**Hand-over after the visit: carton palletizing cell**

The customer packs dry goods and stacks the cartons with a palletizing robot. Suction alone has dropped heavy cartons when the air failed. They need a palletizing gripper that holds a carton from above by suction and also clamps it.

**Cartons**
- Up to 25 kg and 300 mm high, plain cardboard. The arm lifts at up to 5 m/s².
- Main size 400 × 400 mm, which must be clamped. Sizes 400 × 300 and 300 × 250 mm may hang on suction alone.
- Suction should hold twice the load of a full-speed lift.
- Tops vary in height by up to 20 mm.
- Cartons of equal height stand 10 mm apart on the pallet. Nothing may reach down beside one as it is set down.

**Robot and cell**
- Wrist flange ISO 9409-1-160-6-M10, with 6 bar air and 24 V DC, 2 A.
- At the infeed the arm stands still over the guides. The gripper itself must raise and lower the carton by 180 mm at 300 mm/s.
- Gripper mass up to 60 kg. From flange to carton top, at most 1,000 mm.
- Dry hall, 5 to 40 °C, with cardboard dust.

**Safety and signals**
- An emergency stop must neither drop nor lower a carton.
- If the air fails while the arm stands, the 400 × 400 carton must stay up.
- The controller must know if a carton is missing, lost or not clamped.

**Business**
- About ten a year, each ordered for one cell. Selling price about €15,000, so parts and labour should stay under €9,000.
- We are a small automation builder with our own machine shop. Ten a year pays for no moulds or dies, and our lathe takes nothing longer than about 300 mm.

# The design

## What the carton asks for

At rest the carton weighs 25 × 9.81 = 245 N. In a full-speed lift it pulls 25 × (9.81 + 5) = 370 N, so twofold suction means 740 N. The clamp alone must hold 245 N. I size the guides for 5 m/s² sideways too.

The 10 mm gaps settle the sequence. The clamp must let go while it is still above the neighbours' tops, and the carton then goes down on suction. The 180 mm stroke asked for at the infeed does this as well.

## How to clamp without entering the gap

| Option | At the brief's limits | Verdict |
|---|---|---|
| Fork under the carton | Must be drawn out from under a carton with neighbours 10 mm away | Out |
| Two side plates | 245 / (2 × 0.6) = 204 N on the middle of each wall, where cardboard bows | Loses |
| Two jaws on opposite corners | 102 N on each of four walls, beside the stiff upright edges | Chosen |

The jaws hang from the fixed cage, and the suction plate draws the carton up between them. With the lift down, the shut jaws' lowest points are about 118 mm above the cup lips. They swing, because a pin and two bushes cost less than a rail and tolerate dust.

## What raises the carton

The moving plates weigh about 20 kg (estimate). With the carton that is 45 × 9.81 = 441 N, or 132 W at 300 mm/s.

| Option | Result |
|---|---|
| Electric screw | The wrist supplies 24 V × 2 A = 48 W; it also needs a brake and a drive |
| One central air cylinder | A 63 mm bore has the force, but stands where the ejectors and their deck rise |
| Two 40 mm air cylinders at the sides | 1,266 N up and 1,508 N down at 6 bar; the centre stays free |

I take the third. The cylinder bodies are 290 mm long and so set the cage's clear height.

Two 30 mm shafts guide the lower plate, each in two ball bushes with centres 64 mm apart. The worst case is a sideways start with the lift down. The carton's 125 N acts 585 mm below the lower bush's centre and the plates' 100 N about 300 mm below it, together 103 Nm. The smallest carton, picked 64 mm off centre, adds 245 × 0.064 = 16 Nm. Shared by two shafts, that is 119 / 2 / 0.064 = 930 N on each upper bush and about 1,040 N on each lower one, against 1,570 N rated.

Caps on the shafts meet rubber buffers at both ends, 2.5 mm before the pistons run out of stroke.

## Sixteen cups for three carton sizes

The cups are 60 mm bellows, on a 90 mm grid. With an effective diameter of 45 mm at −40 kPa, each holds about 63 N.

| Carton | Cups covered | Force | Against 370 N |
|---|---|---|---|
| 400 × 400 | 16 | 1,010 N | 2.7 |
| 400 × 300, picked 45 mm off centre | 12 | 760 N | 2.05 |
| 300 × 250, 45 mm off both ways | 9 | 570 N | 1.5 |

Two ejectors feed two zones of eight cups, each with two opposite corners. If one fails, the other still holds about 505 N on a full-size carton. Outer cups have self-closing valves, so uncovered ones bleed the zone only through a 0.5 mm bypass. The four inner cups have fixed 3 mm restrictors. Every carton covers them, so a missing one shows at both vacuum switches.

Channels milled in the cup plate replace most hoses. A lid closes them over rubber gaskets.

## Meeting a top that isn't where it should be

The vacuum plate floats 25 mm on four 16 mm pins in long ball bushes. Springs of 2.1 N/mm press with 84 N together at first and 292 N at the stop. An inductive switch is placed to trip after 5 mm, which leaves 20 mm to stop the approach.

## The jaw and its drive

A 50 mm compact cylinder pulls 1,057 N, 60 mm below the pivot: 63 Nm. The pads are 347 mm below the pivot and get 183 N. Split onto two walls at 45°, that is 129 N a pad. Four pads at a friction of 0.6 hold 310 N.

Each jaw is 4 mm sheet folded to an angle. At the lower screws it bears 183 N × 290 mm = 53 Nm. The 41 × 41 mm angle has about 1.2 cm³, so about 44 N/mm². Left flat, 82 mm wide, it would have 0.22 cm³ and reach 242 N/mm², past this alloy's yield. Folding takes one bend; a milled jaw would cost a block and far more machine time.

The jaws open 24°, about 520 mm square at the pads.

## Pieces and how we make them

| Pieces | Material | Process and what it asks |
|---|---|---|
| Top, middle, lower and cup plates | aluminium 6061-T6 | milled; guide seats bored in one set-up |
| Adapter | 6061-T6 | turned in two chuckings, then milled and drilled |
| Posts, bush housings, stop caps | 6061-T6 | turned |
| Guide shafts, float pins | hardened shaft steel | bought ground, tapped in the soft core |
| Jaws, borders | aluminium 5052-H32 | laser and brake |
| Jaw levers, brackets, manifold | 6061-T6 | milled |
| Pivot pins; rod heads | C45; phosphor bronze | turned and ground; turned and milled |
| Vacuum lid, deck | 6061-T6 | laser, tapped holes drilled |
| Gaskets, buffers, pads | nitrile rubber | laser-cut sheet |
| Spring seats; springs | acetal; spring steel | turned; coiled |
| Covers | polycarbonate | routed |

The 355 mm guide shafts are too long for our lathe, so they are faced and tapped upright on the mill.

Cylinders, valves, ejectors, cups, ball bushes, switches and fieldbus blocks are bought. The lift cylinders need a rod ordered to length.

## Air, signals and a loss of either

Air enters the adapter's wall and runs down to a valve manifold under the top plate. Only one 8 mm tube and one bus cable cross the lift, in a small energy chain.

At an emergency stop the lift valve vents its hoses, and check valves on the cylinders hold the lift. The jaw valve has two coils and keeps its state. The suction valves are normally open. Check valves also trap the jaws' clamping air if the supply fails.

Two switches on each jaw cylinder report "open" and "clamped". On a 400 mm carton the piston stops about 8 mm short of shut, and the second switch is on from 10 to 4 mm short. A jaw that jams further out or shuts on nothing leaves it off, and so does a broken lead. With that switch at the shut end, "clamped" would mean that both are off, and a jam anywhere midway would pass for it.

## Building and servicing it

1. Fit bushes, cylinders, jaw drives and posts to the middle plate.
2. Build the vacuum plate and carriage on the bench and join them.
3. Pass the shafts through their bushes, couple the rods and fit the stop caps.
4. Close the cage with the top plate, adapter and manifold.
5. Lay hoses and leads, then fit jaws and covers.

Cups unscrew from below. The check valves keep air in the cylinders, so before service shut off the air, prop the carriage and press their bleed buttons. To change a lift cylinder, the top plate must come off. A driver reaches four flange screws through the top plate; the two over the manifold need an L-key.

## Check against the brief

| Target | Verdict |
|---|---|
| Twofold suction | Met for 400 × 400: 2.7 at −40 kPa; only 2.05 by calculation for 400 × 300, to be tested; **missed** for 300 × 250 at 25 kg: 1.5. Twofold holds to 19 kg, or needs −52 kPa: the ejectors must prove that on the cardboard, or the customer be asked for a 19 kg limit |
| Clamp 400 × 400 | Met: pads shut to 334 mm and open to about 520 mm |
| 20 mm height variation | Met: 25 mm float |
| Nothing beside the carton | Met for 400 × 400: the plates are 330 mm wide, and the jaws end about 118 mm above the cup lips. **Missed** on the smaller sizes: free cups overhang the edge by 60 mm or more, hang lower than those shortened by suction, and may touch a neighbour's top; to be tested. Stack so that they hang over the empty side |
| Flange, air, 24 V at 2 A | Met: pitch circle 160, six M10; forces reckoned at 6 bar; about 0.7 A. The gripper also needs a fieldbus at the wrist and a separate 24 V line for the valves, which the emergency stop cuts: the customer must be asked for both before release |
| 180 mm at 300 mm/s | Stroke met; speed to be tested |
| 60 kg | roughly 50 kg estimated without the air receiver; to be weighed with it |
| 1,000 mm | Met: 890 mm with the lift down |
| 5 to 40 °C, dust | Wipers on the ball bushes, screens in the cups; to be tested |
| Emergency stop | Provided for by the valves; to be tested |
| Air failure, arm standing | Clamped: 310 N against 245 N, friction and valve leakage to be tested. **Missed** while the lift raises or lowers the carton, on suction alone |
| Carton signals | Vacuum and jaw switches provided; thresholds to be tested. A jaw that jams in the piston's last 2 mm before the carton, with its pads up to 2 × 347 / 60 / √2 = 8 mm off the walls, also reads as clamped, a **miss**: each jaw needs a switch at a pad, pressed by the carton. Its lead over the pivot and a free input have to be worked out |
| €9,000 | Not costed: bought parts, material and shop hours have to be added up before release; served by air drives, catalogue units, folded jaws and no moulds or dies |

Weak spots to mend: the jaws alone don't hold the 370 N of a full-speed lift, and 310 N is a thin margin for friction at rest. With 63 mm cylinders, pulling 1,750 N, they hold 310 × 1,750 / 1,057 = 513 N; each pad then presses 214 N, to be tested on the cardboard. These cylinders are about 10 mm wider, so the posts beside them must move outward, and the jaws and their drives up.

Unclamped cartons are lost if the air fails, and their sideways speed must be set by test. An air receiver behind a non-return valve at the inlet must feed suction, lift and jaws until the carton is clamped or set down; it needs a hand valve to vent it before service, and its volume and mass have to be worked out. The controller keeps the cell's gate locked while an unclamped carton hangs: from pick-up until it is clamped or set down, and again from before the jaws let go until it is set down; a gate without a lock gets one before release.

Open points, not yet in the model below:

- Holding up release: jaw cylinders and posts, receiver with vent, pad switches, gate lock, the customer's answer on fieldbus and valve line, costing.
- Before smaller cartons run: vacuum level, stacking order.

design.py (build123d, millimetres) builds the pieces and their assembly, and ends with product, the parts list, where each made piece names the folder of its shop programs. Part 1 of 3:

FILE: design.py
"""Palletizing gripper: a floating vacuum plate on an air lift, and two jaws that swing onto opposite corners of the carton."""
import math

from build123d import *


LOW, HIGH = (Align.CENTER, Align.CENTER, Align.MIN), (Align.CENTER, Align.CENTER, Align.MAX)
UP, DOWN, LEFT, RIGHT, FRONT, BACK = (0, 0, 1), (0, 0, -1), (-1, 0, 0), (1, 0, 0), (0, -1, 0), (0, 1, 0)
SQ2 = math.sqrt(2)


def both(*spots):
    """The spots, and the same half a turn round the tool's axis."""
    return [*spots, *((-x, -y) for x, y in spots)]


def polar(r, angle, at=(0, 0)):
    return at[0] + r * math.cos(math.radians(angle)), at[1] + r * math.sin(math.radians(angle))


def ring(pcd, count, start=0, at=(0, 0)):
    return [polar(pcd / 2, start + 360 * k / count, at) for k in range(count)]


def square(side, at=(0, 0)):
    return ring(side * SQ2, 4, 45, at)


def moved(spots, at):
    return [(x + at[0], y + at[1]) for x, y in spots]


def diagonal(u, v):
    """u runs out to the right jaw, v across it to the far corner."""
    return (u + v) / SQ2, (v - u) / SQ2


# Screws and pipe threads
PITCH = {3: 0.5, 4: 0.7, 5: 0.8, 6: 1, 8: 1.25, 10: 1.5}
CLEAR = {3: 3.4, 4: 4.5, 5: 5.5, 6: 6.6, 8: 9, 10: 11}
HEAD = {3: 5.5, 4: 7, 5: 8.5, 6: 10, 8: 13, 10: 16}
KEY = {3: 2.5, 4: 3, 5: 4, 6: 5, 8: 6, 10: 8}
FLAT_KEY = {3: 2, 4: 2.5, 5: 3, 6: 4, 8: 5, 10: 6}
CBORE = {4: (8, 4.5), 6: (11, 6.5), 8: (15, 8.5), 10: (18, 10.5)}  # across and deep
SINK = 2.24  # ISO 10642 head over its thread
G18, G14, G38 = (9.73, 0.907), (13.16, 1.337), (16.66, 1.337)  # ISO 228: major diameter, pitch
THREAD_L = {3: 8, 4: 11, 5: 11, 6: 14, 8: 16, 10: 21}  # usual depths of blind threads
SHORT_M4, PORT_THREAD_L, PORT_CORE, PORT_CORE_L = 9.5, 8, 8.8, 10.5
LEAD_IN, EDGE, CABLE_EDGE = 0.5, 1, 1.5  # chamfers

SLIP, SNUG = 0.1, 0.03  # play of seats

# The four plates
SIDE, CORNER, JAW_CORNER = 330, 20, 60
CAGE_T, LOWER_T, CUP_PLATE_T, LID_T = 25, 20, 14, 6
VACUUM_Z, LOWER_Z, MIDDLE_Z, TOP_Z = 35, 170, 400, 715  # undersides
VACUUM_TOP, LOWER_TOP, MIDDLE_TOP, ROOF = VACUUM_Z + LOWER_T, LOWER_Z + LOWER_T, MIDDLE_Z + CAGE_T, TOP_Z + CAGE_T
PLATE_R = 4
BORDER_T, BORDER_GAP = 3, 0.5
BORDER_SCREWS, BORDER_SCREW_Z = (-60, 60), 6.5
CORE = SIDE - 2 * BORDER_T
WINDOW = [(-131, -34), (-131, -66), (-88, -66), (-88, -100), (-40, -100), (-28, -88), (25, -88), (96, -17), (96, 100), (40, 100), (28, 88), (-25, 88), (-96, 17), (-96, -34)]  # deck, ejectors and chain rise through it
WINDOW_R = 9
POCKETS, POCKET_W, POCKET_L, POCKET_DEEP = both((116, -88)), 68, 124, 14  # lighten the lower plate from below
ROOF_HOLES, ROOF_HOLE_D = {"sensors": (-84, 100), "valves": (112, -66), "chain": (-72, -116)}, 28

# Adapter; its top is ISO 9409-1-160-6-M10
ADAPTER_D, ADAPTER_H, FLANGE_T, NECK_D, ADAPTER_BORE = 190, 150, 25, 130, 60
FLANGE_PCD, SPIGOT_D, SPIGOT_H, DOWEL_D = 160, 99.97, 6, 10
FLANGE_SCREWS, DOWEL_AT = ring(FLANGE_PCD, 6, 30), (FLANGE_PCD / 2, 0)
FOOT_DOWEL, *FOOT_SCREWS = ring(FLANGE_PCD, 6, 180)
PILOT_D, PILOT_H = 70, 5
ACCESS_D = 18  # the flange screws and their driver pass through the top plate and the adapter's foot
CLIP_FLAT, CLIP_SCREWS, CLIP_Z = 90, (16, -16), 135  # a flat on the upper flange takes the clips of the robot's hose and cable
NECK_HOLE_D, NECK_HOLE_Z, SPOT_D, SPOT_DEEP = 18, 103, 26, 1.5
FOOT_THREAD_L, DOWEL_DEEP, INLET_THREAD_L, INLET_DEEP = 18, 12, 10, 23
AIR_AT, AIR_D, AIR_DEEP = (-48, 0), 13, 99  # the supply runs down inside the neck's wall
SEAL_BORE, SEAL_CORD, SEAL_SEAT_D, SEAL_SEAT_DEEP = 16, 2, 20, 1.5
FLANGE_Z = ROOF + ADAPTER_H

# Cage
POST_D, POST_SEAT, POST_OUT, POST_ALONG = 28, 2, 146, 73
POSTS = both((-POST_ALONG, -POST_OUT), (POST_ALONG, -POST_OUT), (POST_OUT, -POST_ALONG), (POST_OUT, POST_ALONG))
POST_L = TOP_Z - MIDDLE_TOP + 2 * POST_SEAT
COVER_W, COVER_H, COVER_T, COVER_SCREWS, COVER_HOLE_D = 154, ROOF - MIDDLE_Z, 3, (-60, 60), 6

# Lift; the cylinders have the ISO 15552 fixings of a 40 bore
STROKE, AXIS_OUT = 180, 131
RESERVE = 2.5  # the pistons' stroke goes on so far past the buffers, at each end
CYLINDERS, SHAFTS = both((-AXIS_OUT, 0)), both((0, -AXIS_OUT))
CYL_BORE, CYL_E, CYL_BARREL, CYL_FRONT, CYL_REAR, CYL_END, PISTON_L = 40, 60, 53, 85, 63, 34, 37
CYL_L = 2 * (CYL_END + RESERVE) + PISTON_L + STROKE
CYL_TG, CYL_COLLAR, CYL_COLLAR_H, CYL_PORT, CYL_SEAM = 38, 35, 20, 17, 10
CYL_SPIGOT_H, CYL_ROOM, CYL_ROOM_DEEP = 4, 64, 8  # the cylinder's rear end stands free in a pocket of the top plate
CYL_SWITCH_X, CYL_SWITCH_Z = 18, [CYL_END + RESERVE + PISTON_L / 2 + high for high in (0, STROKE)]
ROD_D, ROD_THREAD, ROD_PITCH, ROD_THREAD_L = 16, 12, 1.25, 24
SHAFT_D, SHAFT_SEAT = 30, 5
BUSH_D, BUSH_L, BUSH_LIP, LIP_D = 45, 64, 3, 36  # two on each shaft
HOUSING_D, HOUSING_H, HOUSING_PCD, OIL_D, OIL_Z, OIL_ANGLES = 65, 72, 55, 4, 30, (220, 290)
HOUSING_NECK, HOUSING_L = 50, 2 * (BUSH_L + BUSH_LIP) - CAGE_T  # the neck rises inside the stop cap
HOUSING_DEEP = HOUSING_L - BUSH_LIP + SLIP
STOP_D, STOP_H, BUFFER_D, BUFFER_T = 60, 45, 61, 6
STOP_BORE, STOP_DEEP, STOP_SEAT = 51.5, 34, 3
STOP_Z = MIDDLE_TOP + HOUSING_H + BUFFER_T
BUFFER_POCKET = BUFFER_D + 1, STOP_Z + STOP_H + STROKE + BUFFER_T - TOP_Z  # in the top plate, for the upper buffers
SHAFT_L = STOP_Z + STOP_DEEP + STOP_SEAT - LOWER_TOP + SHAFT_SEAT
COUPLING_D, COUPLING_HEAD, COUPLING_AF, COUPLING_HEAD_H, WASHER_BORE, WASHER_T = 18, 28, 24, 8, 12.2, 4
COUPLING_PLAY, COUPLING_END_PLAY = 1, 0.2  # the rod finds its own place in the plate
COUPLING_L = LOWER_T - WASHER_T + COUPLING_END_PLAY

# Float
FLOAT = 25
PINS = both((-128, -105), (54, -114))
PIN_D, PIN_SEAT = 16, 2
FLOAT_BUSH_D, FLOAT_BUSH_L, FLOAT_FLANGE_D, FLOAT_FLANGE_T = 28, 70, 48, 6  # long flanged ball bush, 16 mm
FLOAT_SCREWS, FLOAT_CBORE = ring(38, 4, 45), (7.5, 4.1)
CAP_D, CAP_H, CAP_EDGE, CAP_ROOM = 30, 10, 3, (34, 14)
SEAT_D, SEAT_H, SEAT_BORE = 38, 25, 16.5
SPRING_D, SPRING_WIRE, SPRING_COILS, SPRING_FREE = 36, 3, 11, 100  # 2.1 N/mm: 21 N fitted, 73 N at the stop
SPRING_Z = VACUUM_TOP + SEAT_H
SPRING_L = LOWER_Z - SPRING_Z
CAP_Z = LOWER_TOP + FLOAT_FLANGE_T
SEAT_L = CAP_Z - FLOAT_BUSH_L - FLOAT - VACUUM_TOP
PIN_Z = VACUUM_Z + CUP_PLATE_T - PIN_SEAT
PIN_L = CAP_Z + PIN_SEAT - PIN_Z

# The contact switch looks at the side of its pin: on from 5 mm of float to the stop, and never in the pin's way
TARGET_AT, TARGET_D, TARGET_H = (-82, 12), 12, 88
SENSE_GAP, SENSOR_L, SENSOR_THREAD, SENSOR_TURN, SENSOR_DROP = 1.5, 50, (12, 1), 30, 20
HOLDER_W, HOLDER_T, HOLDER_H, HOLDER_OUT, HOLDER_PITCH = 30, 10, 30, 25, 20
HOLDER_AT = polar(HOLDER_OUT, SENSOR_TURN, TARGET_AT)

# Vacuum plate: two zones of eight cups. Each has two opposite corners, so that it bears a full-size carton alone: 505 N at -0.4 bar
# Every carton covers the four inner cups; an outer cup that stays open shuts its own flow valve
CUP_D, CUP_IN, CUP_OUT = 60, 45, 135
CUPS = both((-CUP_OUT, -CUP_IN), (-CUP_OUT, -CUP_OUT), (-CUP_IN, -CUP_OUT), (CUP_IN, -CUP_OUT), (CUP_OUT, -CUP_OUT), (CUP_OUT, -CUP_IN))
INNER_CUPS = both((-CUP_IN, -CUP_IN), (CUP_IN, -CUP_IN))
INLET_X, BYPASS_Y, ARM_X = -95, 85, 64
ARM_TEE, CROSS_TEES = (100, 7), both((-CUP_IN * CUP_IN / CUP_OUT, -CUP_IN))  # where the inner cups' channels branch off
INLETS = [(ARM_X, 100), (12, CUP_OUT), (INLET_X, -CUP_OUT), (INLET_X, -113)]
GAUGES = [(-75, 80), (-CUP_OUT, -CUP_OUT)]
TEST_PORTS = [(-CUP_OUT, 13), (-CUP_OUT, -25)]
CHANNEL_W, CHANNEL_DEEP, RESTRICTOR_D = 14, 6, 3
CHANNELS = {  # zone 1 is the left and the right one, joined at their ejector; zone 2 runs from the near corner to the far one
    "left": [[TEST_PORTS[0], CUPS[10], INLETS[1]], [CUPS[11], GAUGES[0], INNER_CUPS[3]]],
    "right": [[CUPS[3], CUPS[4], CUPS[5], (ARM_X, 60), INLETS[0]], [ARM_TEE, INNER_CUPS[1]]],
    "across": [[TEST_PORTS[1], CUPS[0], (INLET_X, -BYPASS_Y), INLETS[2]], [CUPS[1], CUPS[2], CUPS[8], CUPS[7]], [(-INLET_X, CUP_OUT), (-INLET_X, BYPASS_Y), CUPS[6]],
               [CROSS_TEES[0], INNER_CUPS[0]], [CROSS_TEES[1], INNER_CUPS[2]]]}
LID_SCREWS = both((-110, -153), (0, -153), (90, -153), (153, -90), (152, 0), (110, -110), (-12, -108), (-152, -76), (-90, -55), (85, -45), (-45, -80), (-22, 8))
LID_CBORE = (8, 4)
GASKET_W, GASKET_T, LEDGE_W, LEDGE_DEEP = 3.5, 1.5, 3.8, 1.2  # squeezed 20% with the lid down on the plate
SADDLES, SADDLE_TURNS, SADDLE_T = both((-150, 54), (-97, 118)), (90, 205, 270, 25), 3

# Jaws: u is measured along the diagonal
JAW_OUT, JAW_T, JAW_R = 175, 4, 5
JAW_Z, JAW_H, JAW_WIDE, JAW_NARROW, JAW_SHOULDER = 143, 367, 73, 41, (217, 252)
CLAW, CLAW_HOLE, CLAW_HOLE_D = [(50, 0), (56, -15), (79, -25), (82, -20), (68, -9)], (61, -3), 8
JAW_EDGE = [(JAW_WIDE, 0), (JAW_WIDE, JAW_SHOULDER[0]), (JAW_NARROW, JAW_SHOULDER[1]), (JAW_NARROW, JAW_H)]
JAW_HOLE_D, JAW_HOLES = 28, [(34, 66), (34, 137)]
JAW_SCREW_M, JAW_SCREW_S, JAW_SCREW_Z = 5, 22, (443, 499)
PAD_W, PAD_H, PAD_T, PAD_AT = 58, 16, 4, (41, 10)  # low strips: they stay on the wall, under the top edge, of cartons from 336 to 460 square
SWING = 24
PIVOT_U, PIVOT_Z, PIVOT_D = 203, 500, 12
JOURNAL_D, JOURNAL_L, PIVOT_END_D = PIVOT_D - 0.025, 45, PIVOT_D + 0.01  # the pivot pin is f7 for its ISO 3547 bushes, and m6 at the end that goes in last
DRIVE_U, DRIVE_Z, DRIVE_D = 200, 440, 12
NIPPLE_U, NIPPLE_Z = PIVOT_U, 452  # with the jaw shut, the grease ways open into the rod head's slot, over the pin
DOWEL_PRESS, SET_SCREW_V, SET_SCREW_L = 0.02, 22, 5  # m6 pins in holes reamed undersize; those of the jaws are locked by set screws
LEVER_W, LEVER_BACK, LEVER_Z, LEVER_H, LEVER_NOSE, FORK_U = 55, 190, 429, 83, 4, 215
VEE_U = (JAW_OUT - JAW_T) * SQ2
TONGUE_W, TONGUE_R, FORK_PLAY, FORK_R, FORK_Z = 32, 11, 0.2, 5.5, (463, 484)
PIVOT_BUSH_D, PIVOT_BUSH_L, PIVOT_FLANGE_D, PIVOT_FLANGE_T = 14, 12, 20, 1
JAW_CYL_BORE, JAW_STROKE, JAW_CYL_E, JAW_CYL_TG, JAW_CYL_PORT, JAW_ROD_D, JAW_ROD_OUT = 50, 30, 65.5, 46.5, 8.2, 16, 8  # ISO 21287
JAW_CYL_END, JAW_PISTON_L, JAW_RESERVE = 15, 15, 5  # with the jaw shut on its stop screw, the piston has this reserve
JAW_CYL_L = 2 * JAW_CYL_END + JAW_PISTON_L + JAW_STROKE
JAW_CYL_U, JAW_CYL_Z = 86, 443
SWITCH_REACH, CARTON_STOP, CLAMP_TRIP = 3, 8, 2  # a switch sees the piston this far to each side; a 400 carton stops it this far short of shut, and "clamped" comes on this far before that
JAW_SWITCH_X, JAW_SWITCH_Z = 17, [JAW_CYL_END + JAW_PISTON_L / 2 + out for out in (JAW_RESERVE + CARTON_STOP + CLAMP_TRIP - SWITCH_REACH, JAW_STROKE)]  # across and along the cylinder
BRACKET_U = JAW_CYL_U + JAW_CYL_L
BRACKET_W, BRACKET_T, BRACKET_SEAT, ROD_HOLE_D = 67, 20, 16, 20  # bracket and cylinder lie in a channel of the middle plate
BRACKET_END = BRACKET_U + BRACKET_T
BRACKET_SCREWS, BRACKET_THREAD_L = [(BRACKET_U + BRACKET_T / 2, v) for v in (-8, 8)], 18
JAW_STOP_Z, JAW_STOP_AF, JAW_STOP_HEAD, JAW_STOP_NUT = 470, 10, 4, 3  # set so that the pads clear the borders by 2
ROD_HEAD_D, ROD_HEAD_L, ROD_HEAD_W, ROD_HEAD_NECK, ROD_HEAD_EDGE, SLOT_L, SLOT_PLAY = 32, 37, 20, 13, 4, 19, 0.06
STUD_M, ROD_HEAD_STUD, RELIEF_D, RELIEF_W = 10, 14, 7.7, 3
ROD_HEAD_U = BRACKET_U + JAW_ROD_OUT + JAW_RESERVE

# Valve manifold, hung under the air hole; its own z runs up to 0 at the top plate
MANIFOLD_W, MANIFOLD_D, MANIFOLD_H = 70, 60, 130
VALVE_Z, VALVE_W, VALVE_H, COIL_L = (-60, -112), 28, 28, 40
PORT_PITCH, PORT_RISE, PORT_D, CROSS_Y, GALLERY_D, TAKE_OFF_Z = 12, 8.5, 6, 16, 11.8, -23
EAR_W, EAR_T, EAR_THREAD_L = 13, 10, 12  # screwed to the top plate from below
MANIFOLD_SCREWS, VALVE_SCREWS = both((-42, -20), (-42, 20)), both((-30, 8))

# What rides on the lower plate
EJECTORS, EJECTOR_W, EJECTOR_D, EJECTOR_H, EJECTOR_FOOT, EJECTOR_PORT = both((-63, -82)), 32, 20, 110, 21, 7
CABLE_HOLES, CABLE_HOLE_D = both((18, 72)), 18
DECK_W, DECK_D, DECK_T, DECK_Z, DECK_POST_D = 110, 100, 5, 303, 16
DECK_POSTS = [(14, -40), (-45, 41), (40, 41)]
DECK_TOP = DECK_Z + DECK_T
SPLITTER_AT, SPLITTER_W, SPLITTER_L, SPLITTER_H = (-37, -12), 30, 66, 30
SPLITTER_WAY, SPLITTER_IN, SPLITTER_OUT, SPLITTER_SCREWS = 60, -12, (-2, 22), [(-9, 10), (9, 26)]
HUB_AT, HUB_W, HUB_L, HUB_H, HUB_BUS, HUB_SCREWS = (37, -7), 30, 84, 20, (0, -23), both((0, 37))
HUB_PORTS = [(x, y) for y in (-4, 10, 24) for x in (-7.5, 7.5)]

# Energy chain
CHAIN_X, CHAIN_Y, CHAIN_W, CHAIN_T, CHAIN_PITCH, CHAIN_BENDS, CHAIN_LINKS = -112, -48, 30, 18, 19, 8, 21
ROLLING = 13  # the links that pass through the bend
CHAIN_R = CHAIN_PITCH / 2 / math.tan(math.pi / 2 / CHAIN_BENDS)
CHAIN_HIGH, CHAIN_END_L, CHAIN_EYE, CHAIN_SCREWS = 518, 22, 10, (-11, 11)
CHAIN_LOW = CHAIN_HIGH - (CHAIN_LINKS - CHAIN_BENDS + 1) * CHAIN_PITCH
ANCHOR_T, ANCHOR_H, ANCHOR_SCREWS, ANCHOR_SIDE_Z = 10, 112, (-8, 8), 39
ANCHOR_Y = CHAIN_Y - 2 * CHAIN_R - CHAIN_T / 2 - ANCHOR_T / 2
FOOT_T, FOOT_L, FOOT_HOLE, LOOP_SADDLE = 4, 23, 18, (-88, -112)

# Fieldbus blocks
BLOCK_W, BLOCK_H, BLOCK_PITCH, BLOCK_END, SOCKET_H = 35, 22, 21, 17, 2
INPUT_AT, INPUT_PORTS, OUTPUT_AT, OUTPUT_PORTS = (-119, 50), 6, (28, -117), 7
INPUT_FEED, OUTPUT_FEED, FEED_H = 4, 6, 8  # bus and power come in on these ports, which have pins, so that no live plug has
PLUG_H, ANGLED_H, ANGLED_REACH = 46, 24, 30


def block_ports(count):
    return [(k - (count - 1) / 2) * BLOCK_PITCH for k in range(count)]


def block_holes(count):
    return [way * (block_ports(count)[-1] + BLOCK_END - 5) for way in (-1, 1)]


BLOCK_SCREWS = moved([(0, s) for s in block_holes(INPUT_PORTS)], INPUT_AT) + moved([(s, 0) for s in block_holes(OUTPUT_PORTS)], OUTPUT_AT)
CYLINDER_SCREWS = [p for c in CYLINDERS for p in square(CYL_TG, c)]
HOUSING_SCREWS = [p for c in SHAFTS for p in ring(HOUSING_PCD, 4, 45, c)]
BRACKET_HOLES = both(*(diagonal(*p) for p in BRACKET_SCREWS))
ANCHOR_HOLES = [(CHAIN_X + x, ANCHOR_Y) for x in ANCHOR_SCREWS]
FOOT_HOLES = [(CHAIN_X + x, CHAIN_Y - CHAIN_T / 2 - FOOT_HOLE) for x in ANCHOR_SCREWS]
FLOAT_HOLES = [p for c in PINS for p in moved(FLOAT_SCREWS, c)]
HOLDER_SCREWS = ring(HOLDER_PITCH, 2, SENSOR_TURN + 90, HOLDER_AT)
EJECTOR_SCREWS = [p for c in EJECTORS for p in moved(both((EJECTOR_FOOT, 0)), c)]

# Push-in fittings by their tube: body, height of an elbow's axis, its reach
FITTING = {6: (12.8, 14, 21), 8: (15, 15.5, 23.5), 12: (21, 20, 30)}
FITTING_H, HEX_H = 21, 5
PILOT_TUBE, JAW_PILOT = 4, (13, 0, 24)  # the small mouth of a jaw's flow control
LIFT_THROTTLE_H, LIFT_NEEDLE, LIFT_MOUTH, LIFT_PILOTS = 28, (24, 0, 9), (23.5, 0, 20.5), [(19, y, 17) for y in (-10.5, 10.5)]
SWIVELS = {"Lift throttle": Rot(0, 0, 90), "Upper lift throttle": Rot(0, 0, -90)}  # their hoses run along the cylinder


def place(at, z_dir=UP, x_dir=None):
    return Plane(origin=at, z_dir=z_dir, x_dir=x_dir or (RIGHT if abs(z_dir[0]) < 1e-6 else UP)).location


def on(spots, z, z_dir=UP):
    return [place((x, y, z), z_dir) for x, y in spots]


def edge_places(half, along, z, turns):
    """Places on the edges of a square plate, looking outward."""
    return [Rot(0, 0, turn) * place((s, -half, z), FRONT) for turn in turns for s in along]


def bore(places, d, depth):
    """Flat-bottomed holes of one size."""
    return [spot * Solid.make_cylinder(d / 2, depth, Plane.XY.offset(-depth)) for spot in places]


def drilled(places, d, depth):
    """The same, ending in the drill's point."""
    point = d / 2 / math.tan(math.radians(59))
    tool = Solid.revolve(Face(Wire.make_polygon([(0, 0, 0), (d / 2, 0, 0), (d / 2, 0, -depth), (0, 0, -depth - point)])), 360, Axis.Z)
    return [spot * tool for spot in places]


def core_depth(m, depth):
    return depth + 2.5 * PITCH[m]


def tapped(places, m, depth=None):
    """Blind tapped holes: the thread, and the core hole under it."""
    depth = depth or THREAD_L[m]
    return bore(places, m, depth) + drilled(places, round(m - PITCH[m], 1), core_depth(m, depth))


def sunk(places, d):
    """90 degree countersinks and lead-ins, d across at the face."""
    return [spot * Solid.make_cone(0, d / 2, d / 2, Plane.XY.offset(-d / 2)) for spot in places]


def plate_outline(side, corner, jaw_corner):
    h = side / 2
    with BuildSketch(mode=Mode.PRIVATE) as outline:
        Polygon(*both((-h, corner - h), (corner - h, -h), (h - jaw_corner, -h), (h, jaw_corner - h)), align=None)
        fillet(outline.vertices(), PLATE_R)
    return outline.sketch


CORE_CORNER = CORNER - BORDER_T * (2 - SQ2)


def cage_outline():
    return plate_outline(SIDE, CORNER, JAW_CORNER)


def core_outline():
    return plate_outline(CORE, CORE_CORNER, CORE_CORNER)


def window_outline():
    with BuildSketch(mode=Mode.PRIVATE) as window:
        Polygon(*WINDOW, align=None)
        fillet(window.vertices(), WINDOW_R)
    return window.sketch


def bracket_seats():
    with BuildSketch(mode=Mode.PRIVATE) as seats:
        with Locations(*both(diagonal((JAW_CYL_U + BRACKET_END) / 2, 0))):
            RectangleRounded(BRACKET_END - JAW_CYL_U + 5 * WINDOW_R, BRACKET_W + SLIP, WINDOW_R, rotation=-45)
    return seats.sketch


def cylinder_rooms():
    with BuildSketch(mode=Mode.PRIVATE) as rooms:
        with Locations(*CYLINDERS):
            RectangleRounded(CYL_ROOM, CYL_ROOM, 5.5)
    return rooms.sketch


def channel_outline(rim=0, names=CHANNELS):
    with BuildSketch(mode=Mode.PRIVATE) as channels:
        for line in (line for name in names for line in CHANNELS[name]):
            for a, b in zip(line, line[1:]):
                SlotCenterPoint(((a[0] + b[0]) / 2, (a[1] + b[1]) / 2), b, CHANNEL_W + 2 * rim)
    return channels.sketch


def lightening_pockets():
    with BuildSketch(mode=Mode.PRIVATE) as pockets:
        with Locations(*POCKETS):
            RectangleRounded(POCKET_W, POCKET_L, WINDOW_R)
    return pockets.sketch


def hose_slots():
    with BuildSketch(mode=Mode.PRIVATE) as slots:
        with Locations(*EJECTORS):
            SlotCenterToCenter(2 * EJECTOR_PORT, 14)
    return slots.sketch


# ---------------------------------------------------------------- cage

def neck_places(*ways):
    return [place((x * (NECK_D / 2), y * (NECK_D / 2), NECK_HOLE_Z), (x, y, 0)) for x, y, _ in ways]


def clip_screw_places():
    return [place((CLIP_FLAT, y, CLIP_Z), RIGHT, FRONT if y > 0 else BACK) for y in CLIP_SCREWS]


def make_adapter():
    r, n, b = ADAPTER_D / 2, NECK_D / 2, ADAPTER_BORE / 2
    pilot, spigot = (PILOT_D - SNUG) / 2, SPIGOT_D / 2
    with BuildPart() as adapter:
        with BuildSketch(Plane.XZ) as section:
            Polygon((b, -PILOT_H), (pilot, -PILOT_H), (pilot, 0), (r, 0), (r, FLANGE_T), (n, FLANGE_T), (n, ADAPTER_H - FLANGE_T), (r, ADAPTER_H - FLANGE_T),
                    (r, ADAPTER_H), (spigot, ADAPTER_H), (spigot, ADAPTER_H + SPIGOT_H), (b, ADAPTER_H + SPIGOT_H), align=None)
            chamfer([v for v in section.vertices() if v.X > b + 1 and not -1 < v.Y < ADAPTER_H + 1 or v.X > r - 1 and not 1 < v.Y < ADAPTER_H - 1], EDGE)
        revolve(axis=Axis.Z)
        add(bore(on(FLANGE_SCREWS, ADAPTER_H), CLEAR[10], FLANGE_T), mode=Mode.SUBTRACT)
        add(bore(on(FLANGE_SCREWS, 0, DOWN), ACCESS_D, FLANGE_T), mode=Mode.SUBTRACT)
        with Locations((CLIP_FLAT, 0, ADAPTER_H - FLANGE_T)):
            Box(r - CLIP_FLAT, ADAPTER_D, FLANGE_T, align=(Align.MIN, Align.CENTER, Align.MIN), mode=Mode.SUBTRACT)
        add(tapped(clip_screw_places(), 5), mode=Mode.SUBTRACT)
        add(tapped(on(FOOT_SCREWS, 0, DOWN), 10, FOOT_THREAD_L), mode=Mode.SUBTRACT)
        dowels = on([DOWEL_AT], ADAPTER_H) + on([FOOT_DOWEL], 0, DOWN)
        add(bore(dowels, DOWEL_D - DOWEL_PRESS, DOWEL_DEEP) + drilled(dowels, DOWEL_D - 0.3, DOWEL_DEEP + 2), mode=Mode.SUBTRACT)
        add(bore(neck_places(FRONT, LEFT), SPOT_D, SPOT_DEEP), mode=Mode.SUBTRACT)
        add(bore(neck_places(FRONT), NECK_HOLE_D, n), mode=Mode.SUBTRACT)
        add(bore(neck_places(LEFT), G38[0], INLET_THREAD_L) + drilled(neck_places(LEFT), 15, INLET_DEEP), mode=Mode.SUBTRACT)  # air inlet, G3/8
        add(drilled(on([AIR_AT], 0, DOWN), AIR_D, AIR_DEEP), mode=Mode.SUBTRACT)
    return adapter.part


def cover_screw_places():
    return edge_places(SIDE / 2, COVER_SCREWS, CAGE_T / 2, (0, 180))


def make_top_plate():
    with BuildPart() as plate:
        extrude(cage_outline(), CAGE_T)
        add(bore(on([(0, 0)], CAGE_T), PILOT_D, PILOT_H + EDGE), mode=Mode.SUBTRACT)
        chamfer(plate.faces().sort_by(Axis.Z)[-1].inner_wires()[0].edges(), LEAD_IN)
        add(bore(on(POSTS + FOOT_SCREWS, CAGE_T), CLEAR[10], CAGE_T), mode=Mode.SUBTRACT)
        add(bore(on(POSTS, CAGE_T) + on(FOOT_SCREWS, 0, DOWN), *CBORE[10]), mode=Mode.SUBTRACT)
        add(bore(on(POSTS, 0, DOWN), POST_D + SLIP, POST_SEAT), mode=Mode.SUBTRACT)
        add(bore(on([FOOT_DOWEL], CAGE_T), DOWEL_D + SNUG, CAGE_T), mode=Mode.SUBTRACT)
        add(bore(on([AIR_AT], CAGE_T), AIR_D, CAGE_T) + bore(on([AIR_AT], CAGE_T), SEAL_SEAT_D, SEAL_SEAT_DEEP), mode=Mode.SUBTRACT)
        add(tapped(on(moved(MANIFOLD_SCREWS, AIR_AT), 0, DOWN), 6, EAR_THREAD_L), mode=Mode.SUBTRACT)
        add(bore(on(FLANGE_SCREWS, CAGE_T), ACCESS_D, CAGE_T) + bore(on(SHAFTS, 0, DOWN), *BUFFER_POCKET), mode=Mode.SUBTRACT)
        extrude(cylinder_rooms(), CYL_ROOM_DEEP, mode=Mode.SUBTRACT)
        add(bore(on(ROOF_HOLES.values(), CAGE_T), ROOF_HOLE_D, CAGE_T), mode=Mode.SUBTRACT)
        add(sunk(on(ROOF_HOLES.values(), CAGE_T) + on(ROOF_HOLES.values(), 0, DOWN), ROOF_HOLE_D + 2 * CABLE_EDGE), mode=Mode.SUBTRACT)
        add(tapped(on(BLOCK_SCREWS, CAGE_T), 4), mode=Mode.SUBTRACT)
        add(tapped(cover_screw_places(), 5), mode=Mode.SUBTRACT)
    return plate.part


def make_middle_plate():
    with BuildPart() as plate:
        extrude(cage_outline(), CAGE_T)
        extrude(window_outline(), CAGE_T, mode=Mode.SUBTRACT)
        extrude(Pos(0, 0, CAGE_T) * bracket_seats(), -BRACKET_SEAT, mode=Mode.SUBTRACT)
        add(bore(on(POSTS, CAGE_T), POST_D + SLIP, POST_SEAT), mode=Mode.SUBTRACT)
        add(bore(on(CYLINDERS, CAGE_T), CYL_COLLAR + SLIP, CAGE_T) + sunk(on(CYLINDERS, CAGE_T), CYL_COLLAR + SLIP + 2 * LEAD_IN), mode=Mode.SUBTRACT)
        add(bore(on(SHAFTS, CAGE_T), LIP_D, CAGE_T) + bore(on(SHAFTS, CAGE_T), BUSH_D, CAGE_T - BUSH_LIP), mode=Mode.SUBTRACT)
        add(sunk(on(SHAFTS, CAGE_T), BUSH_D + 2 * LEAD_IN), mode=Mode.SUBTRACT)
        for spots, m in ((POSTS, 10), (CYLINDER_SCREWS, 6), (HOUSING_SCREWS + ANCHOR_HOLES, 4)):
            add(bore(on(spots, 0, DOWN), CLEAR[m], CAGE_T) + bore(on(spots, 0, DOWN), *CBORE[m]), mode=Mode.SUBTRACT)
        add(bore(on(BRACKET_HOLES, 0, DOWN), CLEAR[8], CAGE_T), mode=Mode.SUBTRACT)
        add(bore(on(PINS, 0, DOWN), *CAP_ROOM), mode=Mode.SUBTRACT)  # room for the float caps with the lift up
        add(tapped(on([LOOP_SADDLE], CAGE_T), 4), mode=Mode.SUBTRACT)
        add(tapped(cover_screw_places(), 5), mode=Mode.SUBTRACT)
    return plate.part


def tapped_bar(d, length, m, edge=LEAD_IN):
    with BuildPart() as bar:
        Cylinder(d / 2, length, align=LOW)
        chamfer(bar.edges().filter_by(GeomType.CIRCLE), edge)
        add(tapped([place((0, 0, length)), place((0, 0, 0), DOWN)], m), mode=Mode.SUBTRACT)
    return bar.part


def make_post():
    return tapped_bar(POST_D, POST_L, 10)


def cover_holes():
    return [(x, way * (COVER_H - CAGE_T) / 2) for x in COVER_SCREWS for way in (-1, 1)]


def make_cover():
    with BuildPart() as cover:
        with BuildSketch():
            RectangleRounded(COVER_W, COVER_H, PLATE_R)
            with Locations(*cover_holes()):
                Circle(COVER_HOLE_D / 2, mode=Mode.SUBTRACT)
        extrude(amount=COVER_T)
    return cover.part


# ---------------------------------------------------------------- lift

def make_guide_shaft():
    return tapped_bar(SHAFT_D, SHAFT_L, 10, edge=EDGE)


def oil_holes():
    return [place((*polar(HOUSING_D / 2, angle), OIL_Z), (*polar(1, angle), 0)) for angle in OIL_ANGLES]


def make_bush_housing():
    with BuildPart() as housing:
        Cylinder(HOUSING_D / 2, HOUSING_H, align=LOW)
        chamfer(housing.edges().filter_by(GeomType.CIRCLE), LEAD_IN)
        Cylinder(HOUSING_NECK / 2, HOUSING_L, align=LOW)
        chamfer(housing.edges().sort_by(Axis.Z)[-1], EDGE)
        mouth = on([(0, 0)], 0, DOWN)
        add(bore(mouth, LIP_D, HOUSING_L) + bore(mouth, BUSH_D, HOUSING_DEEP) + sunk(mouth, BUSH_D + 2 * LEAD_IN), mode=Mode.SUBTRACT)
        add(tapped(on(ring(HOUSING_PCD, 4, 45), 0, DOWN), 4), mode=Mode.SUBTRACT)
        add(bore(oil_holes(), OIL_D, 12), mode=Mode.SUBTRACT)
    return housing.part


def make_stop_cap():
    with BuildPart() as cap:
        Cylinder(STOP_D / 2, STOP_H, align=LOW)
        chamfer(cap.edges().filter_by(GeomType.CIRCLE), LEAD_IN)
        top, seat = on([(0, 0)], STOP_H), on([(0, 0)], STOP_DEEP, DOWN)
        add(bore(top, CLEAR[10], STOP_H) + sunk(top, SINK * 10) + bore(on([(0, 0)], 0, DOWN), STOP_BORE, STOP_DEEP), mode=Mode.SUBTRACT)
        add(bore(seat, SHAFT_D + SLIP, STOP_SEAT), mode=Mode.SUBTRACT)
        chamfer(cap.edges().filter_by(GeomType.CIRCLE).filter_by_position(Axis.Z, STOP_DEEP - SLIP, STOP_DEEP + SLIP).sort_by(SortBy.RADIUS)[0], LEAD_IN)
    return cap.part


def washer(outer, inner, thick):
    with BuildPart() as disc:
        with BuildSketch():
            Circle(outer / 2)
            Circle(inner / 2, mode=Mode.SUBTRACT)
        extrude(amount=thick)
    return disc.part


def make_buffer():
    return washer(BUFFER_D, HOUSING_NECK + 0.5, BUFFER_T)  # gives 1.2 under the lift's full thrust and load


def make_coupling_washer():
    return washer(COUPLING_HEAD, WASHER_BORE, WASHER_T)


def make_coupling_nut():
    with BuildPart() as nut:
        Cylinder(COUPLING_D / 2, COUPLING_L, align=LOW)
        chamfer(nut.edges().sort_by(Axis.Z)[-1], LEAD_IN)
        with BuildSketch():
            Circle(COUPLING_HEAD / 2)
            Rectangle(COUPLING_HEAD, COUPLING_AF, mode=Mode.INTERSECT)
        extrude(amount=-COUPLING_HEAD_H)
        Hole(ROD_THREAD / 2)
    return nut.part


def border_places(z=0, half=CORE / 2):
    return edge_places(half, BORDER_SCREWS, z + BORDER_SCREW_Z, (0, 90, 180, 270))


def make_lower_plate():
    with BuildPart() as plate:
        extrude(core_outline(), LOWER_T)
        extrude(lightening_pockets(), POCKET_DEEP, mode=Mode.SUBTRACT)
        extrude(hose_slots(), LOWER_T, mode=Mode.SUBTRACT)
        add(bore(on(SHAFTS, LOWER_T), CLEAR[10], LOWER_T) + bore(on(SHAFTS, LOWER_T), SHAFT_D + SNUG, SHAFT_SEAT), mode=Mode.SUBTRACT)
        add(bore(on(CYLINDERS, LOWER_T), COUPLING_D + COUPLING_PLAY, LOWER_T) + bore(on(CYLINDERS, LOWER_T), COUPLING_HEAD + COUPLING_PLAY, WASHER_T), mode=Mode.SUBTRACT)
        add(bore(on(PINS, LOWER_T), FLOAT_BUSH_D + SLIP, LOWER_T) + sunk(on(PINS, LOWER_T), FLOAT_BUSH_D + SLIP + 2 * LEAD_IN), mode=Mode.SUBTRACT)
        add(bore(on(CABLE_HOLES, LOWER_T), CABLE_HOLE_D, LOWER_T), mode=Mode.SUBTRACT)
        add(sunk(on(CABLE_HOLES, LOWER_T) + on(CABLE_HOLES, 0, DOWN), CABLE_HOLE_D + 2 * CABLE_EDGE), mode=Mode.SUBTRACT)
        add(bore(on(DECK_POSTS, LOWER_T), CLEAR[6], LOWER_T) + bore(on(DECK_POSTS, 0, DOWN), *CBORE[6]), mode=Mode.SUBTRACT)
        add(bore(on(HOLDER_SCREWS, LOWER_T), CLEAR[4], LOWER_T) + bore(on(HOLDER_SCREWS, LOWER_T), *CBORE[4]), mode=Mode.SUBTRACT)
        add(tapped(on(EJECTOR_SCREWS + FOOT_HOLES + FLOAT_HOLES, LOWER_T), 4), mode=Mode.SUBTRACT)
        add(tapped(border_places(), 3), mode=Mode.SUBTRACT)
    return plate.part


def border_line():
    """The plate's edge that one border covers: a corner, a side, a corner and a side."""
    h, c = CORE / 2, CORE_CORNER
    return [(c - h - BORDER_GAP, h - BORDER_GAP), (-h, h - c), (-h, c - h), (c - h, -h), (h - c - BORDER_GAP, -h)]


def make_border():
    with BuildPart() as border:
        with BuildSketch():
            with BuildLine():
                FilletPolyline(*border_line(), radius=PLATE_R)
                offset(amount=BORDER_T, side=Side.RIGHT)
            make_face()
        extrude(amount=LOWER_T, dir=UP)
        screws = edge_places(SIDE / 2, BORDER_SCREWS, BORDER_SCREW_Z, (0, 270))
        add(bore(screws, CLEAR[3], BORDER_T) + sunk(screws, SINK * 3), mode=Mode.SUBTRACT)
    return border.part


# ---------------------------------------------------------------- float and vacuum plate

def make_float_pin():
    return tapped_bar(PIN_D, PIN_L, 8, edge=EDGE)


def make_float_cap():
    with BuildPart() as cap:
        Cylinder(CAP_D / 2, CAP_H, align=LOW)
        chamfer(cap.edges().sort_by(Axis.Z)[-1], CAP_EDGE)
        top = on([(0, 0)], CAP_H)
        add(bore(top, CLEAR[8], CAP_H) + sunk(top, SINK * 8), mode=Mode.SUBTRACT)
        add(bore(on([(0, 0)], 0, DOWN), PIN_D + SLIP, PIN_SEAT), mode=Mode.SUBTRACT)  # centres it on the pin
    return cap.part


def make_spring_seat():
    with BuildPart() as seat:
        Cylinder(SEAT_D / 2, SEAT_H, align=LOW)
        Cylinder(FLOAT_BUSH_D / 2, SEAT_L, align=LOW)  # guides the spring, and ends the float against the bush
        chamfer(seat.edges().sort_by(Axis.Z)[-1], EDGE)
        Hole(SEAT_BORE / 2)
    return seat.part


def make_spring():
    return washer(SPRING_D, SPRING_D - 2 * SPRING_WIRE, SPRING_L)


def make_cup_plate():
    with BuildPart() as plate:
        extrude(core_outline(), CUP_PLATE_T)
        extrude(Pos(0, 0, CUP_PLATE_T) * channel_outline(), -CHANNEL_DEEP, mode=Mode.SUBTRACT)
        extrude(Pos(0, 0, CUP_PLATE_T) * channel_outline(LEDGE_W), -LEDGE_DEEP, mode=Mode.SUBTRACT)
        add(bore(on(CUPS + INNER_CUPS, 0, DOWN), G14[0], CUP_PLATE_T), mode=Mode.SUBTRACT)
        add(bore(on(PINS, CUP_PLATE_T), PIN_D + SNUG, PIN_SEAT), mode=Mode.SUBTRACT)
        add(bore(on(PINS, 0, DOWN), CLEAR[8], CUP_PLATE_T) + sunk(on(PINS, 0, DOWN), SINK * 8), mode=Mode.SUBTRACT)
        add(bore(on(LID_SCREWS, 0, DOWN), CLEAR[4], CUP_PLATE_T) + bore(on(LID_SCREWS, 0, DOWN), *LID_CBORE), mode=Mode.SUBTRACT)
        add(bore(on([TARGET_AT], 0, DOWN), CLEAR[6], CUP_PLATE_T) + bore(on([TARGET_AT], 0, DOWN), *CBORE[6]), mode=Mode.SUBTRACT)
        add(tapped(border_places(), 3), mode=Mode.SUBTRACT)
    return plate.part


def gasket(channel):
    with BuildPart() as seal:
        with BuildSketch():
            add(channel_outline(GASKET_W, [channel]))
            add(channel_outline(0, [channel]), mode=Mode.SUBTRACT)
        extrude(amount=GASKET_T)
    return seal.part


def make_gasket():
    return gasket("across")


def make_left_gasket():
    return gasket("left")


def make_right_gasket():
    return gasket("right")


def make_vacuum_lid():
    with BuildPart() as lid:
        extrude(core_outline(), LID_T)
        for spots, d in ((PINS, PIN_D + 1), (INLETS + GAUGES + TEST_PORTS, G18[0]), (LID_SCREWS + SADDLES, 4), ([TARGET_AT], CLEAR[6])):
            add(bore(on(spots, LID_T), d, LID_T), mode=Mode.SUBTRACT)
    return lid.part


def make_target_pin():
    with BuildPart() as pin:
        Cylinder(TARGET_D / 2, TARGET_H, align=LOW)
        chamfer(pin.edges().filter_by(GeomType.CIRCLE), LEAD_IN)
        add(tapped(on([(0, 0)], 0, DOWN), 6), mode=Mode.SUBTRACT)
    return pin.part


def sensor_mouth():
    return place((HOLDER_T / 2, 0, -SENSOR_DROP), RIGHT)


def holder_holes():
    return on(ring(HOLDER_PITCH, 2, 90), 0)


def make_switch_holder():
    with BuildPart() as holder:
        Box(HOLDER_T, HOLDER_W, HOLDER_H, align=HIGH)
        add(bore([sensor_mouth()], SENSOR_THREAD[0], HOLDER_T), mode=Mode.SUBTRACT)  # M12 x 1 for the contact switch
        add(tapped(holder_holes(), 4), mode=Mode.SUBTRACT)
    return holder.part


# ---------------------------------------------------------------- jaws

def jaw_flange(claw):
    """One flange, from the end of the bend to its free edge."""
    heel = JAW_R + JAW_T
    with BuildSketch(mode=Mode.PRIVATE) as flange:
        Polygon((heel, 0), *claw, *JAW_EDGE, (heel, JAW_H), align=None)
        fillet([v for v in flange.vertices() if v.X > heel + 1], 2)
        with Locations(*JAW_HOLES):
            Circle(JAW_HOLE_D / 2, mode=Mode.SUBTRACT)
        if claw:
            with Locations(CLAW_HOLE):
                Circle(CLAW_HOLE_D / 2, mode=Mode.SUBTRACT)
    return flange.sketch


def jaw_screw_places():
    return [spot for z in JAW_SCREW_Z for spot in (place((-JAW_SCREW_S, 0, z - JAW_Z), FRONT), place((0, JAW_SCREW_S, z - JAW_Z), RIGHT))]


def make_right_jaw():
    heel = JAW_R + JAW_T
    with BuildPart() as jaw:
        with BuildSketch():
            with Locations((-heel, heel)):
                Circle(heel)
                Circle(JAW_R, mode=Mode.SUBTRACT)
                Rectangle(heel, heel, align=(Align.MIN, Align.MAX), mode=Mode.INTERSECT)
        extrude(amount=JAW_H)
        extrude(Plane((0, 0, 0), LEFT, BACK) * jaw_flange(CLAW), JAW_T)
        extrude(Plane((0, 0, 0), BACK, RIGHT) * jaw_flange([]), -JAW_T)
        add(bore(jaw_screw_places(), CLEAR[JAW_SCREW_M], JAW_T) + sunk(jaw_screw_places(), SINK * JAW_SCREW_M), mode=Mode.SUBTRACT)
    return jaw.part


def make_left_jaw():
    with BuildPart() as jaw:
        mirror(make_right_jaw(), about=Plane((0, 0, 0), z_dir=(1, 1, 0)))
    return jaw.part


def make_jaw_pad():
    with BuildPart() as pad:
        with BuildSketch():
            RectangleRounded(PAD_W, PAD_H, 4)
        extrude(amount=PAD_T)
    return pad.part


def lever_outline():
    """Seen from above, with the pivot at the origin."""
    back, vee, half = LEVER_BACK - PIVOT_U, VEE_U - PIVOT_U, LEVER_W / 2
    return [(back, -half), (vee - half, -half), (vee - LEVER_NOSE, -LEVER_NOSE), (vee - LEVER_NOSE, LEVER_NOSE), (vee - half, half), (back, half)]


def lever_screw_places():
    s = (JAW_SCREW_S - JAW_T) / SQ2
    return [place((VEE_U - PIVOT_U - s, way * s, z - PIVOT_Z), (1 / SQ2, way / SQ2, 0)) for z in JAW_SCREW_Z for way in (-1, 1)]


FORKS = [(ROD_HEAD_W + 2 * FORK_PLAY, FORK_Z[0] - PIVOT_Z, -1), (TONGUE_W + 2 * PIVOT_FLANGE_T + FORK_PLAY, FORK_Z[1] - PIVOT_Z, 1)]  # width, floor, open way


def set_screw_ways():
    """The mouth of each pin's set screw, and how far under it the pin lies."""
    top, bottom = LEVER_Z + LEVER_H - PIVOT_Z, LEVER_Z - PIVOT_Z
    return [(place((0, SET_SCREW_V, top)), top - PIVOT_D / 2), (place((DRIVE_U - PIVOT_U, SET_SCREW_V, bottom), DOWN), DRIVE_Z - LEVER_Z - DRIVE_D / 2)]


def nipple_places():
    return [place((NIPPLE_U - PIVOT_U, way * LEVER_W / 2, NIPPLE_Z - PIVOT_Z), (0, way, 0)) for way in (-1, 1)]


def fork_outlines():
    with BuildSketch(Plane.YZ.offset(FORK_U - PIVOT_U), mode=Mode.PRIVATE) as forks:
        for width, floor, way in FORKS:
            with Locations((0, floor + way * LEVER_W / 2)):
                RectangleRounded(width, LEVER_W, FORK_R)
    return forks.sketch


def make_jaw_lever():
    with BuildPart() as lever:
        with BuildSketch(Plane.XY.offset(LEVER_Z - PIVOT_Z)):
            Polygon(*lever_outline(), align=None)
        extrude(amount=LEVER_H)
        extrude(fork_outlines(), LEVER_BACK - FORK_U, mode=Mode.SUBTRACT)
        add(bore([place((0, -LEVER_W / 2, 0), FRONT)], PIVOT_D - DOWEL_PRESS, LEVER_W), mode=Mode.SUBTRACT)
        add(bore([place((DRIVE_U - PIVOT_U, -LEVER_W / 2, DRIVE_Z - PIVOT_Z), FRONT)], DRIVE_D - DOWEL_PRESS, LEVER_W), mode=Mode.SUBTRACT)
        for mouth, wall in set_screw_ways():
            add(tapped([mouth], 4, wall + 1), mode=Mode.SUBTRACT)
        add(bore(nipple_places(), 6, LEVER_W / 2), mode=Mode.SUBTRACT)  # grease for the rod head
        add(tapped(lever_screw_places(), JAW_SCREW_M), mode=Mode.SUBTRACT)
    return lever.part


def make_pivot_pin():
    with BuildPart() as pin:
        Cylinder(JOURNAL_D / 2, JOURNAL_L, align=LOW)
        with Locations((0, 0, JOURNAL_L)):
            Cylinder(PIVOT_END_D / 2, LEVER_W - JOURNAL_L, align=LOW)
        rims = pin.edges().filter_by(GeomType.CIRCLE).sort_by(Axis.Z)
        chamfer([rims[0], rims[-1]], EDGE)
    return pin.part


def bracket_outline():
    """Seen from the side, with the pivot at the origin: the cylinder's flange, and the eye over it."""
    rear, end = BRACKET_U - PIVOT_U, BRACKET_END - PIVOT_U
    foot, shoulder = MIDDLE_TOP - BRACKET_SEAT - PIVOT_Z, JAW_CYL_Z + BRACKET_W / 2 - PIVOT_Z
    with BuildSketch(mode=Mode.PRIVATE) as outline:
        Polygon((rear, foot), (end, foot), (end, -TONGUE_R), (0, -TONGUE_R), (0, TONGUE_R), (rear + BRACKET_T / 2, TONGUE_R), (rear, shoulder), align=None)
        fillet(outline.vertices().sort_by_distance((end, -TONGUE_R, 0))[0], TONGUE_R)
        Circle(TONGUE_R)
    return outline.sketch


def bracket_face(spots):
    """Places on the bracket's outer face, by v and z."""
    return [place((BRACKET_END - PIVOT_U, v, z - PIVOT_Z), RIGHT) for v, z in spots]


def bracket_cylinder_holes():
    return bracket_face(square(JAW_CYL_TG, (0, JAW_CYL_Z)))


def bracket_foot_holes():
    return on(moved(BRACKET_SCREWS, (-PIVOT_U, 0)), MIDDLE_TOP - BRACKET_SEAT - PIVOT_Z, DOWN)


def make_jaw_bracket():
    with BuildPart() as bracket:
        extrude(Plane.XZ * bracket_outline(), BRACKET_W / 2, both=True)
        with Locations(*[(BRACKET_END - PIVOT_U, way * (TONGUE_W + BRACKET_W) / 2, 0) for way in (-1, 1)]):
            Box(BRACKET_W, BRACKET_W, BRACKET_W, align=(Align.MIN, Align.CENTER, Align.CENTER), mode=Mode.SUBTRACT)
        eye = [place((0, -TONGUE_W / 2, 0), FRONT), place((0, TONGUE_W / 2, 0), BACK)]
        add(bore(eye[:1], PIVOT_BUSH_D, TONGUE_W) + sunk(eye, PIVOT_BUSH_D + 2 * LEAD_IN), mode=Mode.SUBTRACT)
        add(bore(bracket_cylinder_holes(), CLEAR[8], BRACKET_T) + bore(bracket_cylinder_holes(), *CBORE[8]), mode=Mode.SUBTRACT)
        add(bore(bracket_face([(0, JAW_CYL_Z)]), ROD_HOLE_D, BRACKET_T), mode=Mode.SUBTRACT)
        add(tapped(bracket_face([(0, JAW_STOP_Z)]), 6) + tapped(bracket_foot_holes(), 8, BRACKET_THREAD_L), mode=Mode.SUBTRACT)
    return bracket.part


def rod_head_slot():
    with BuildSketch(Plane.XZ, mode=Mode.PRIVATE) as slot:
        with Locations((0, DRIVE_U - ROD_HEAD_U)):
            SlotOverall(SLOT_L, DRIVE_D + SLOT_PLAY)
    return slot.sketch

def make_rod_head():
    stud, relief, neck, r = STUD_M / 2, RELIEF_D / 2, JAW_ROD_D / 2, ROD_HEAD_D / 2
    with BuildPart() as head:
        with BuildSketch(Plane.XZ):  # M10 stud with its thread relief, neck and head
            Polygon((0, -ROD_HEAD_STUD), (stud - EDGE, -ROD_HEAD_STUD), (stud, EDGE - ROD_HEAD_STUD), (stud, -RELIEF_W), (relief, -RELIEF_W), (relief, 0), (neck, 0),
                    (neck, ROD_HEAD_NECK), (r, ROD_HEAD_NECK), (r, ROD_HEAD_L - ROD_HEAD_EDGE), (r - ROD_HEAD_EDGE, ROD_HEAD_L), (0, ROD_HEAD_L), align=None)
        revolve(axis=Axis.Z)
        Box(2 * ROD_HEAD_D, ROD_HEAD_W, 3 * ROD_HEAD_L, mode=Mode.INTERSECT)
        extrude(rod_head_slot(), ROD_HEAD_W, both=True, mode=Mode.SUBTRACT)
    return head.part


# ---------------------------------------------------------------- air distribution

def manifold_ports():
    """Mouths on the manifold. Each valve's A and B come out twice: at the back for the left cylinder, and, by ways behind the galleries, at the side for the right one."""
    x, y = MANIFOLD_W / 2, MANIFOLD_D / 2
    outlets = [(way, z - way * PORT_RISE) for z in VALVE_Z for way in (-1, 1)]
    return {"back": [place((way * PORT_PITCH, y, z), BACK) for way, z in outlets],
            "side": [place((x, CROSS_Y, z), RIGHT) for _, z in outlets],
            "valve": [place((k * 2 * PORT_PITCH, -y, z), FRONT) for z in VALVE_Z for k in (-1, 0, 1)],
            "screws": [place((sx, -y, z + sz), FRONT) for z in VALVE_Z for sx, sz in VALVE_SCREWS],
            "bottom": on([(k * 2 * PORT_PITCH, 0) for k in (-1, 0, 1)], -MANIFOLD_H, DOWN),
            "chain": [place((0, -y, TAKE_OFF_Z), FRONT)],
            "switch": [place((x, 0, TAKE_OFF_Z), RIGHT)]}


def manifold_ways():
    """Drilled ways: mouths, diameter, depth."""
    p = manifold_ports()
    return [(on([(0, 0)], 0), GALLERY_D, MANIFOLD_H / 2), (p["bottom"], GALLERY_D, MANIFOLD_H + VALVE_Z[0] + 4), (p["valve"] + p["chain"], PORT_D, MANIFOLD_D / 2),
            (p["switch"], PORT_D, MANIFOLD_W / 2), (p["side"][::2], PORT_D, MANIFOLD_W / 2 + PORT_PITCH), (p["side"][1::2], PORT_D, MANIFOLD_W / 2 - PORT_PITCH)]


def pipe_ports(places):
    """G1/8 ports."""
    return bore(places, G18[0], PORT_THREAD_L) + drilled(places, PORT_CORE, PORT_CORE_L)


def make_manifold():
    p = manifold_ports()
    with BuildPart() as manifold:
        Box(MANIFOLD_W, MANIFOLD_D, MANIFOLD_H, align=HIGH)
        Box(MANIFOLD_W + 2 * EAR_W, MANIFOLD_D, EAR_T, align=HIGH)
        for mouths, d, depth in manifold_ways():
            add(drilled(mouths, d, depth), mode=Mode.SUBTRACT)
        add(bore(p["back"], PORT_D, MANIFOLD_D), mode=Mode.SUBTRACT)
        add(pipe_ports(p["back"] + p["side"] + p["chain"] + p["switch"]), mode=Mode.SUBTRACT)
        add(bore(p["bottom"], G14[0], PORT_THREAD_L + 1), mode=Mode.SUBTRACT)
        add(bore(on([(0, 0)], 0), SEAL_SEAT_D, SEAL_SEAT_DEEP), mode=Mode.SUBTRACT)
        add(bore(on(MANIFOLD_SCREWS, 0), CLEAR[6], EAR_T) + tapped(p["screws"], 4, SHORT_M4), mode=Mode.SUBTRACT)
    return manifold.part


def splitter_ports():
    return on([(0, SPLITTER_IN)], 0, DOWN) + on([(0, y) for y in SPLITTER_OUT], SPLITTER_H)


def splitter_mouth():
    return place((0, -SPLITTER_L / 2, SPLITTER_H / 2), FRONT)


def make_air_splitter():
    with BuildPart() as splitter:
        Box(SPLITTER_W, SPLITTER_L, SPLITTER_H, align=LOW)
        add(drilled([splitter_mouth()], PORT_CORE, SPLITTER_WAY) + bore([splitter_mouth()], G18[0], PORT_THREAD_L), mode=Mode.SUBTRACT)
        add(pipe_ports(splitter_ports()) + drilled(splitter_ports(), PORT_D, SPLITTER_H / 2), mode=Mode.SUBTRACT)
        add(tapped(on(SPLITTER_SCREWS, 0, DOWN), 4, SHORT_M4), mode=Mode.SUBTRACT)
    return splitter.part


def make_deck():
    with BuildPart() as deck:
        with BuildSketch():
            RectangleRounded(DECK_W, DECK_D, 6)
            for spots, d in ((DECK_POSTS, CLEAR[6]), (moved(SPLITTER_SCREWS, SPLITTER_AT), 5), (moved([(0, SPLITTER_IN)], SPLITTER_AT), 22), (moved(HUB_SCREWS, HUB_AT), 4)):
                with Locations(*spots):
                    Circle(d / 2, mode=Mode.SUBTRACT)
        extrude(amount=DECK_T)
    return deck.part


def make_deck_post():
    return tapped_bar(DECK_POST_D, DECK_Z - LOWER_TOP, 6)


def anchor_holes():
    return [place((x, ANCHOR_T / 2, CHAIN_HIGH - CHAIN_END_L / 2 - MIDDLE_TOP), BACK) for x in CHAIN_SCREWS]


def anchor_side_hole():
    return place((CHAIN_W / 2, 0, ANCHOR_SIDE_Z), RIGHT)


def make_chain_anchor():
    with BuildPart() as anchor:
        Box(CHAIN_W, ANCHOR_T, ANCHOR_H, align=LOW)
        add(tapped([*on([(x, 0) for x in ANCHOR_SCREWS], 0, DOWN), anchor_side_hole()], 4) + bore(anchor_holes(), 4, ANCHOR_T), mode=Mode.SUBTRACT)
    return anchor.part


def foot_holes():
    return [place((x, 0, CHAIN_LOW - CHAIN_END_L / 2 - LOWER_TOP), BACK) for x in CHAIN_SCREWS]


def make_chain_foot():
    high = CHAIN_LOW - LOWER_TOP
    with BuildPart() as foot:
        with BuildSketch(Plane.YZ) as section:
            Polygon((-FOOT_L, 0), (0, 0), (0, high), (-FOOT_T, high), (-FOOT_T, FOOT_T), (-FOOT_L, FOOT_T), align=None)
            fillet(section.vertices().sort_by_distance((-FOOT_T, FOOT_T, 0))[0], FOOT_T)
            fillet(section.vertices().sort_by_distance((0, 0, 0))[0], 2 * FOOT_T)
        extrude(amount=CHAIN_W / 2, both=True)
        add(bore(on([(x, -FOOT_HOLE) for x in ANCHOR_SCREWS], FOOT_T), CLEAR[4], FOOT_T) + bore(foot_holes(), 4, FOOT_T), mode=Mode.SUBTRACT)
    return foot.part


# ---------------------------------------------------------------- bought parts

def socket_screw(m, length, kind="cap"):
    with BuildPart() as screw:
        Cylinder(m / 2, length, align=HIGH)
        chamfer(screw.edges().sort_by(Axis.Z)[0], 0.1 * m)
        if kind == "cap":
            top, key = m, KEY[m]
            Cylinder(HEAD[m] / 2, top, align=LOW)
            chamfer(screw.edges().sort_by(Axis.Z)[-1], 0.1 * m)
        elif kind == "button":
            top, key = 0.55 * m, FLAT_KEY[m]
            Cylinder(0.95 * m, top, align=LOW)
            fillet(screw.edges().sort_by(Axis.Z)[-1], 0.48 * m)
        else:
            top, key = 0, FLAT_KEY[m]
            Cone(m / 2, SINK * m / 2, (SINK - 1) * m / 2, align=HIGH)
        with BuildSketch(Plane.XY.offset(top)):
            RegularPolygon(key / 2, 6, major_radius=False)
        extrude(amount=-0.45 * m, mode=Mode.SUBTRACT)
    return screw.part


def hexagon(af, high, hole=0):
    with BuildPart(mode=Mode.PRIVATE) as part:
        with BuildSketch():
            RegularPolygon(af / 2, 6, major_radius=False)
        extrude(amount=high)
        if hole:
            Hole(hole / 2)
    return part.part


def make_jaw_stop():
    with BuildPart() as screw:
        add(hexagon(JAW_STOP_AF, JAW_STOP_HEAD))
        Cylinder(3, 16, align=HIGH)
        chamfer(screw.edges().sort_by(Axis.Z)[0], 0.6)
    return screw.part


def make_grease_nipple():
    with BuildPart() as nipple:
        add(hexagon(7, 3))
        with BuildSketch(Plane.XZ):
            Polygon((0, -5.5), (2.4, -5.5), (3, -4.9), (3, 3), (2.45, 4.4), (2.45, 5.8), (3.25, 6.8), (3.25, 7.9), (1.6, 10.5), (0, 10.5), align=None)
        revolve(axis=Axis.Z)
    return nipple.part
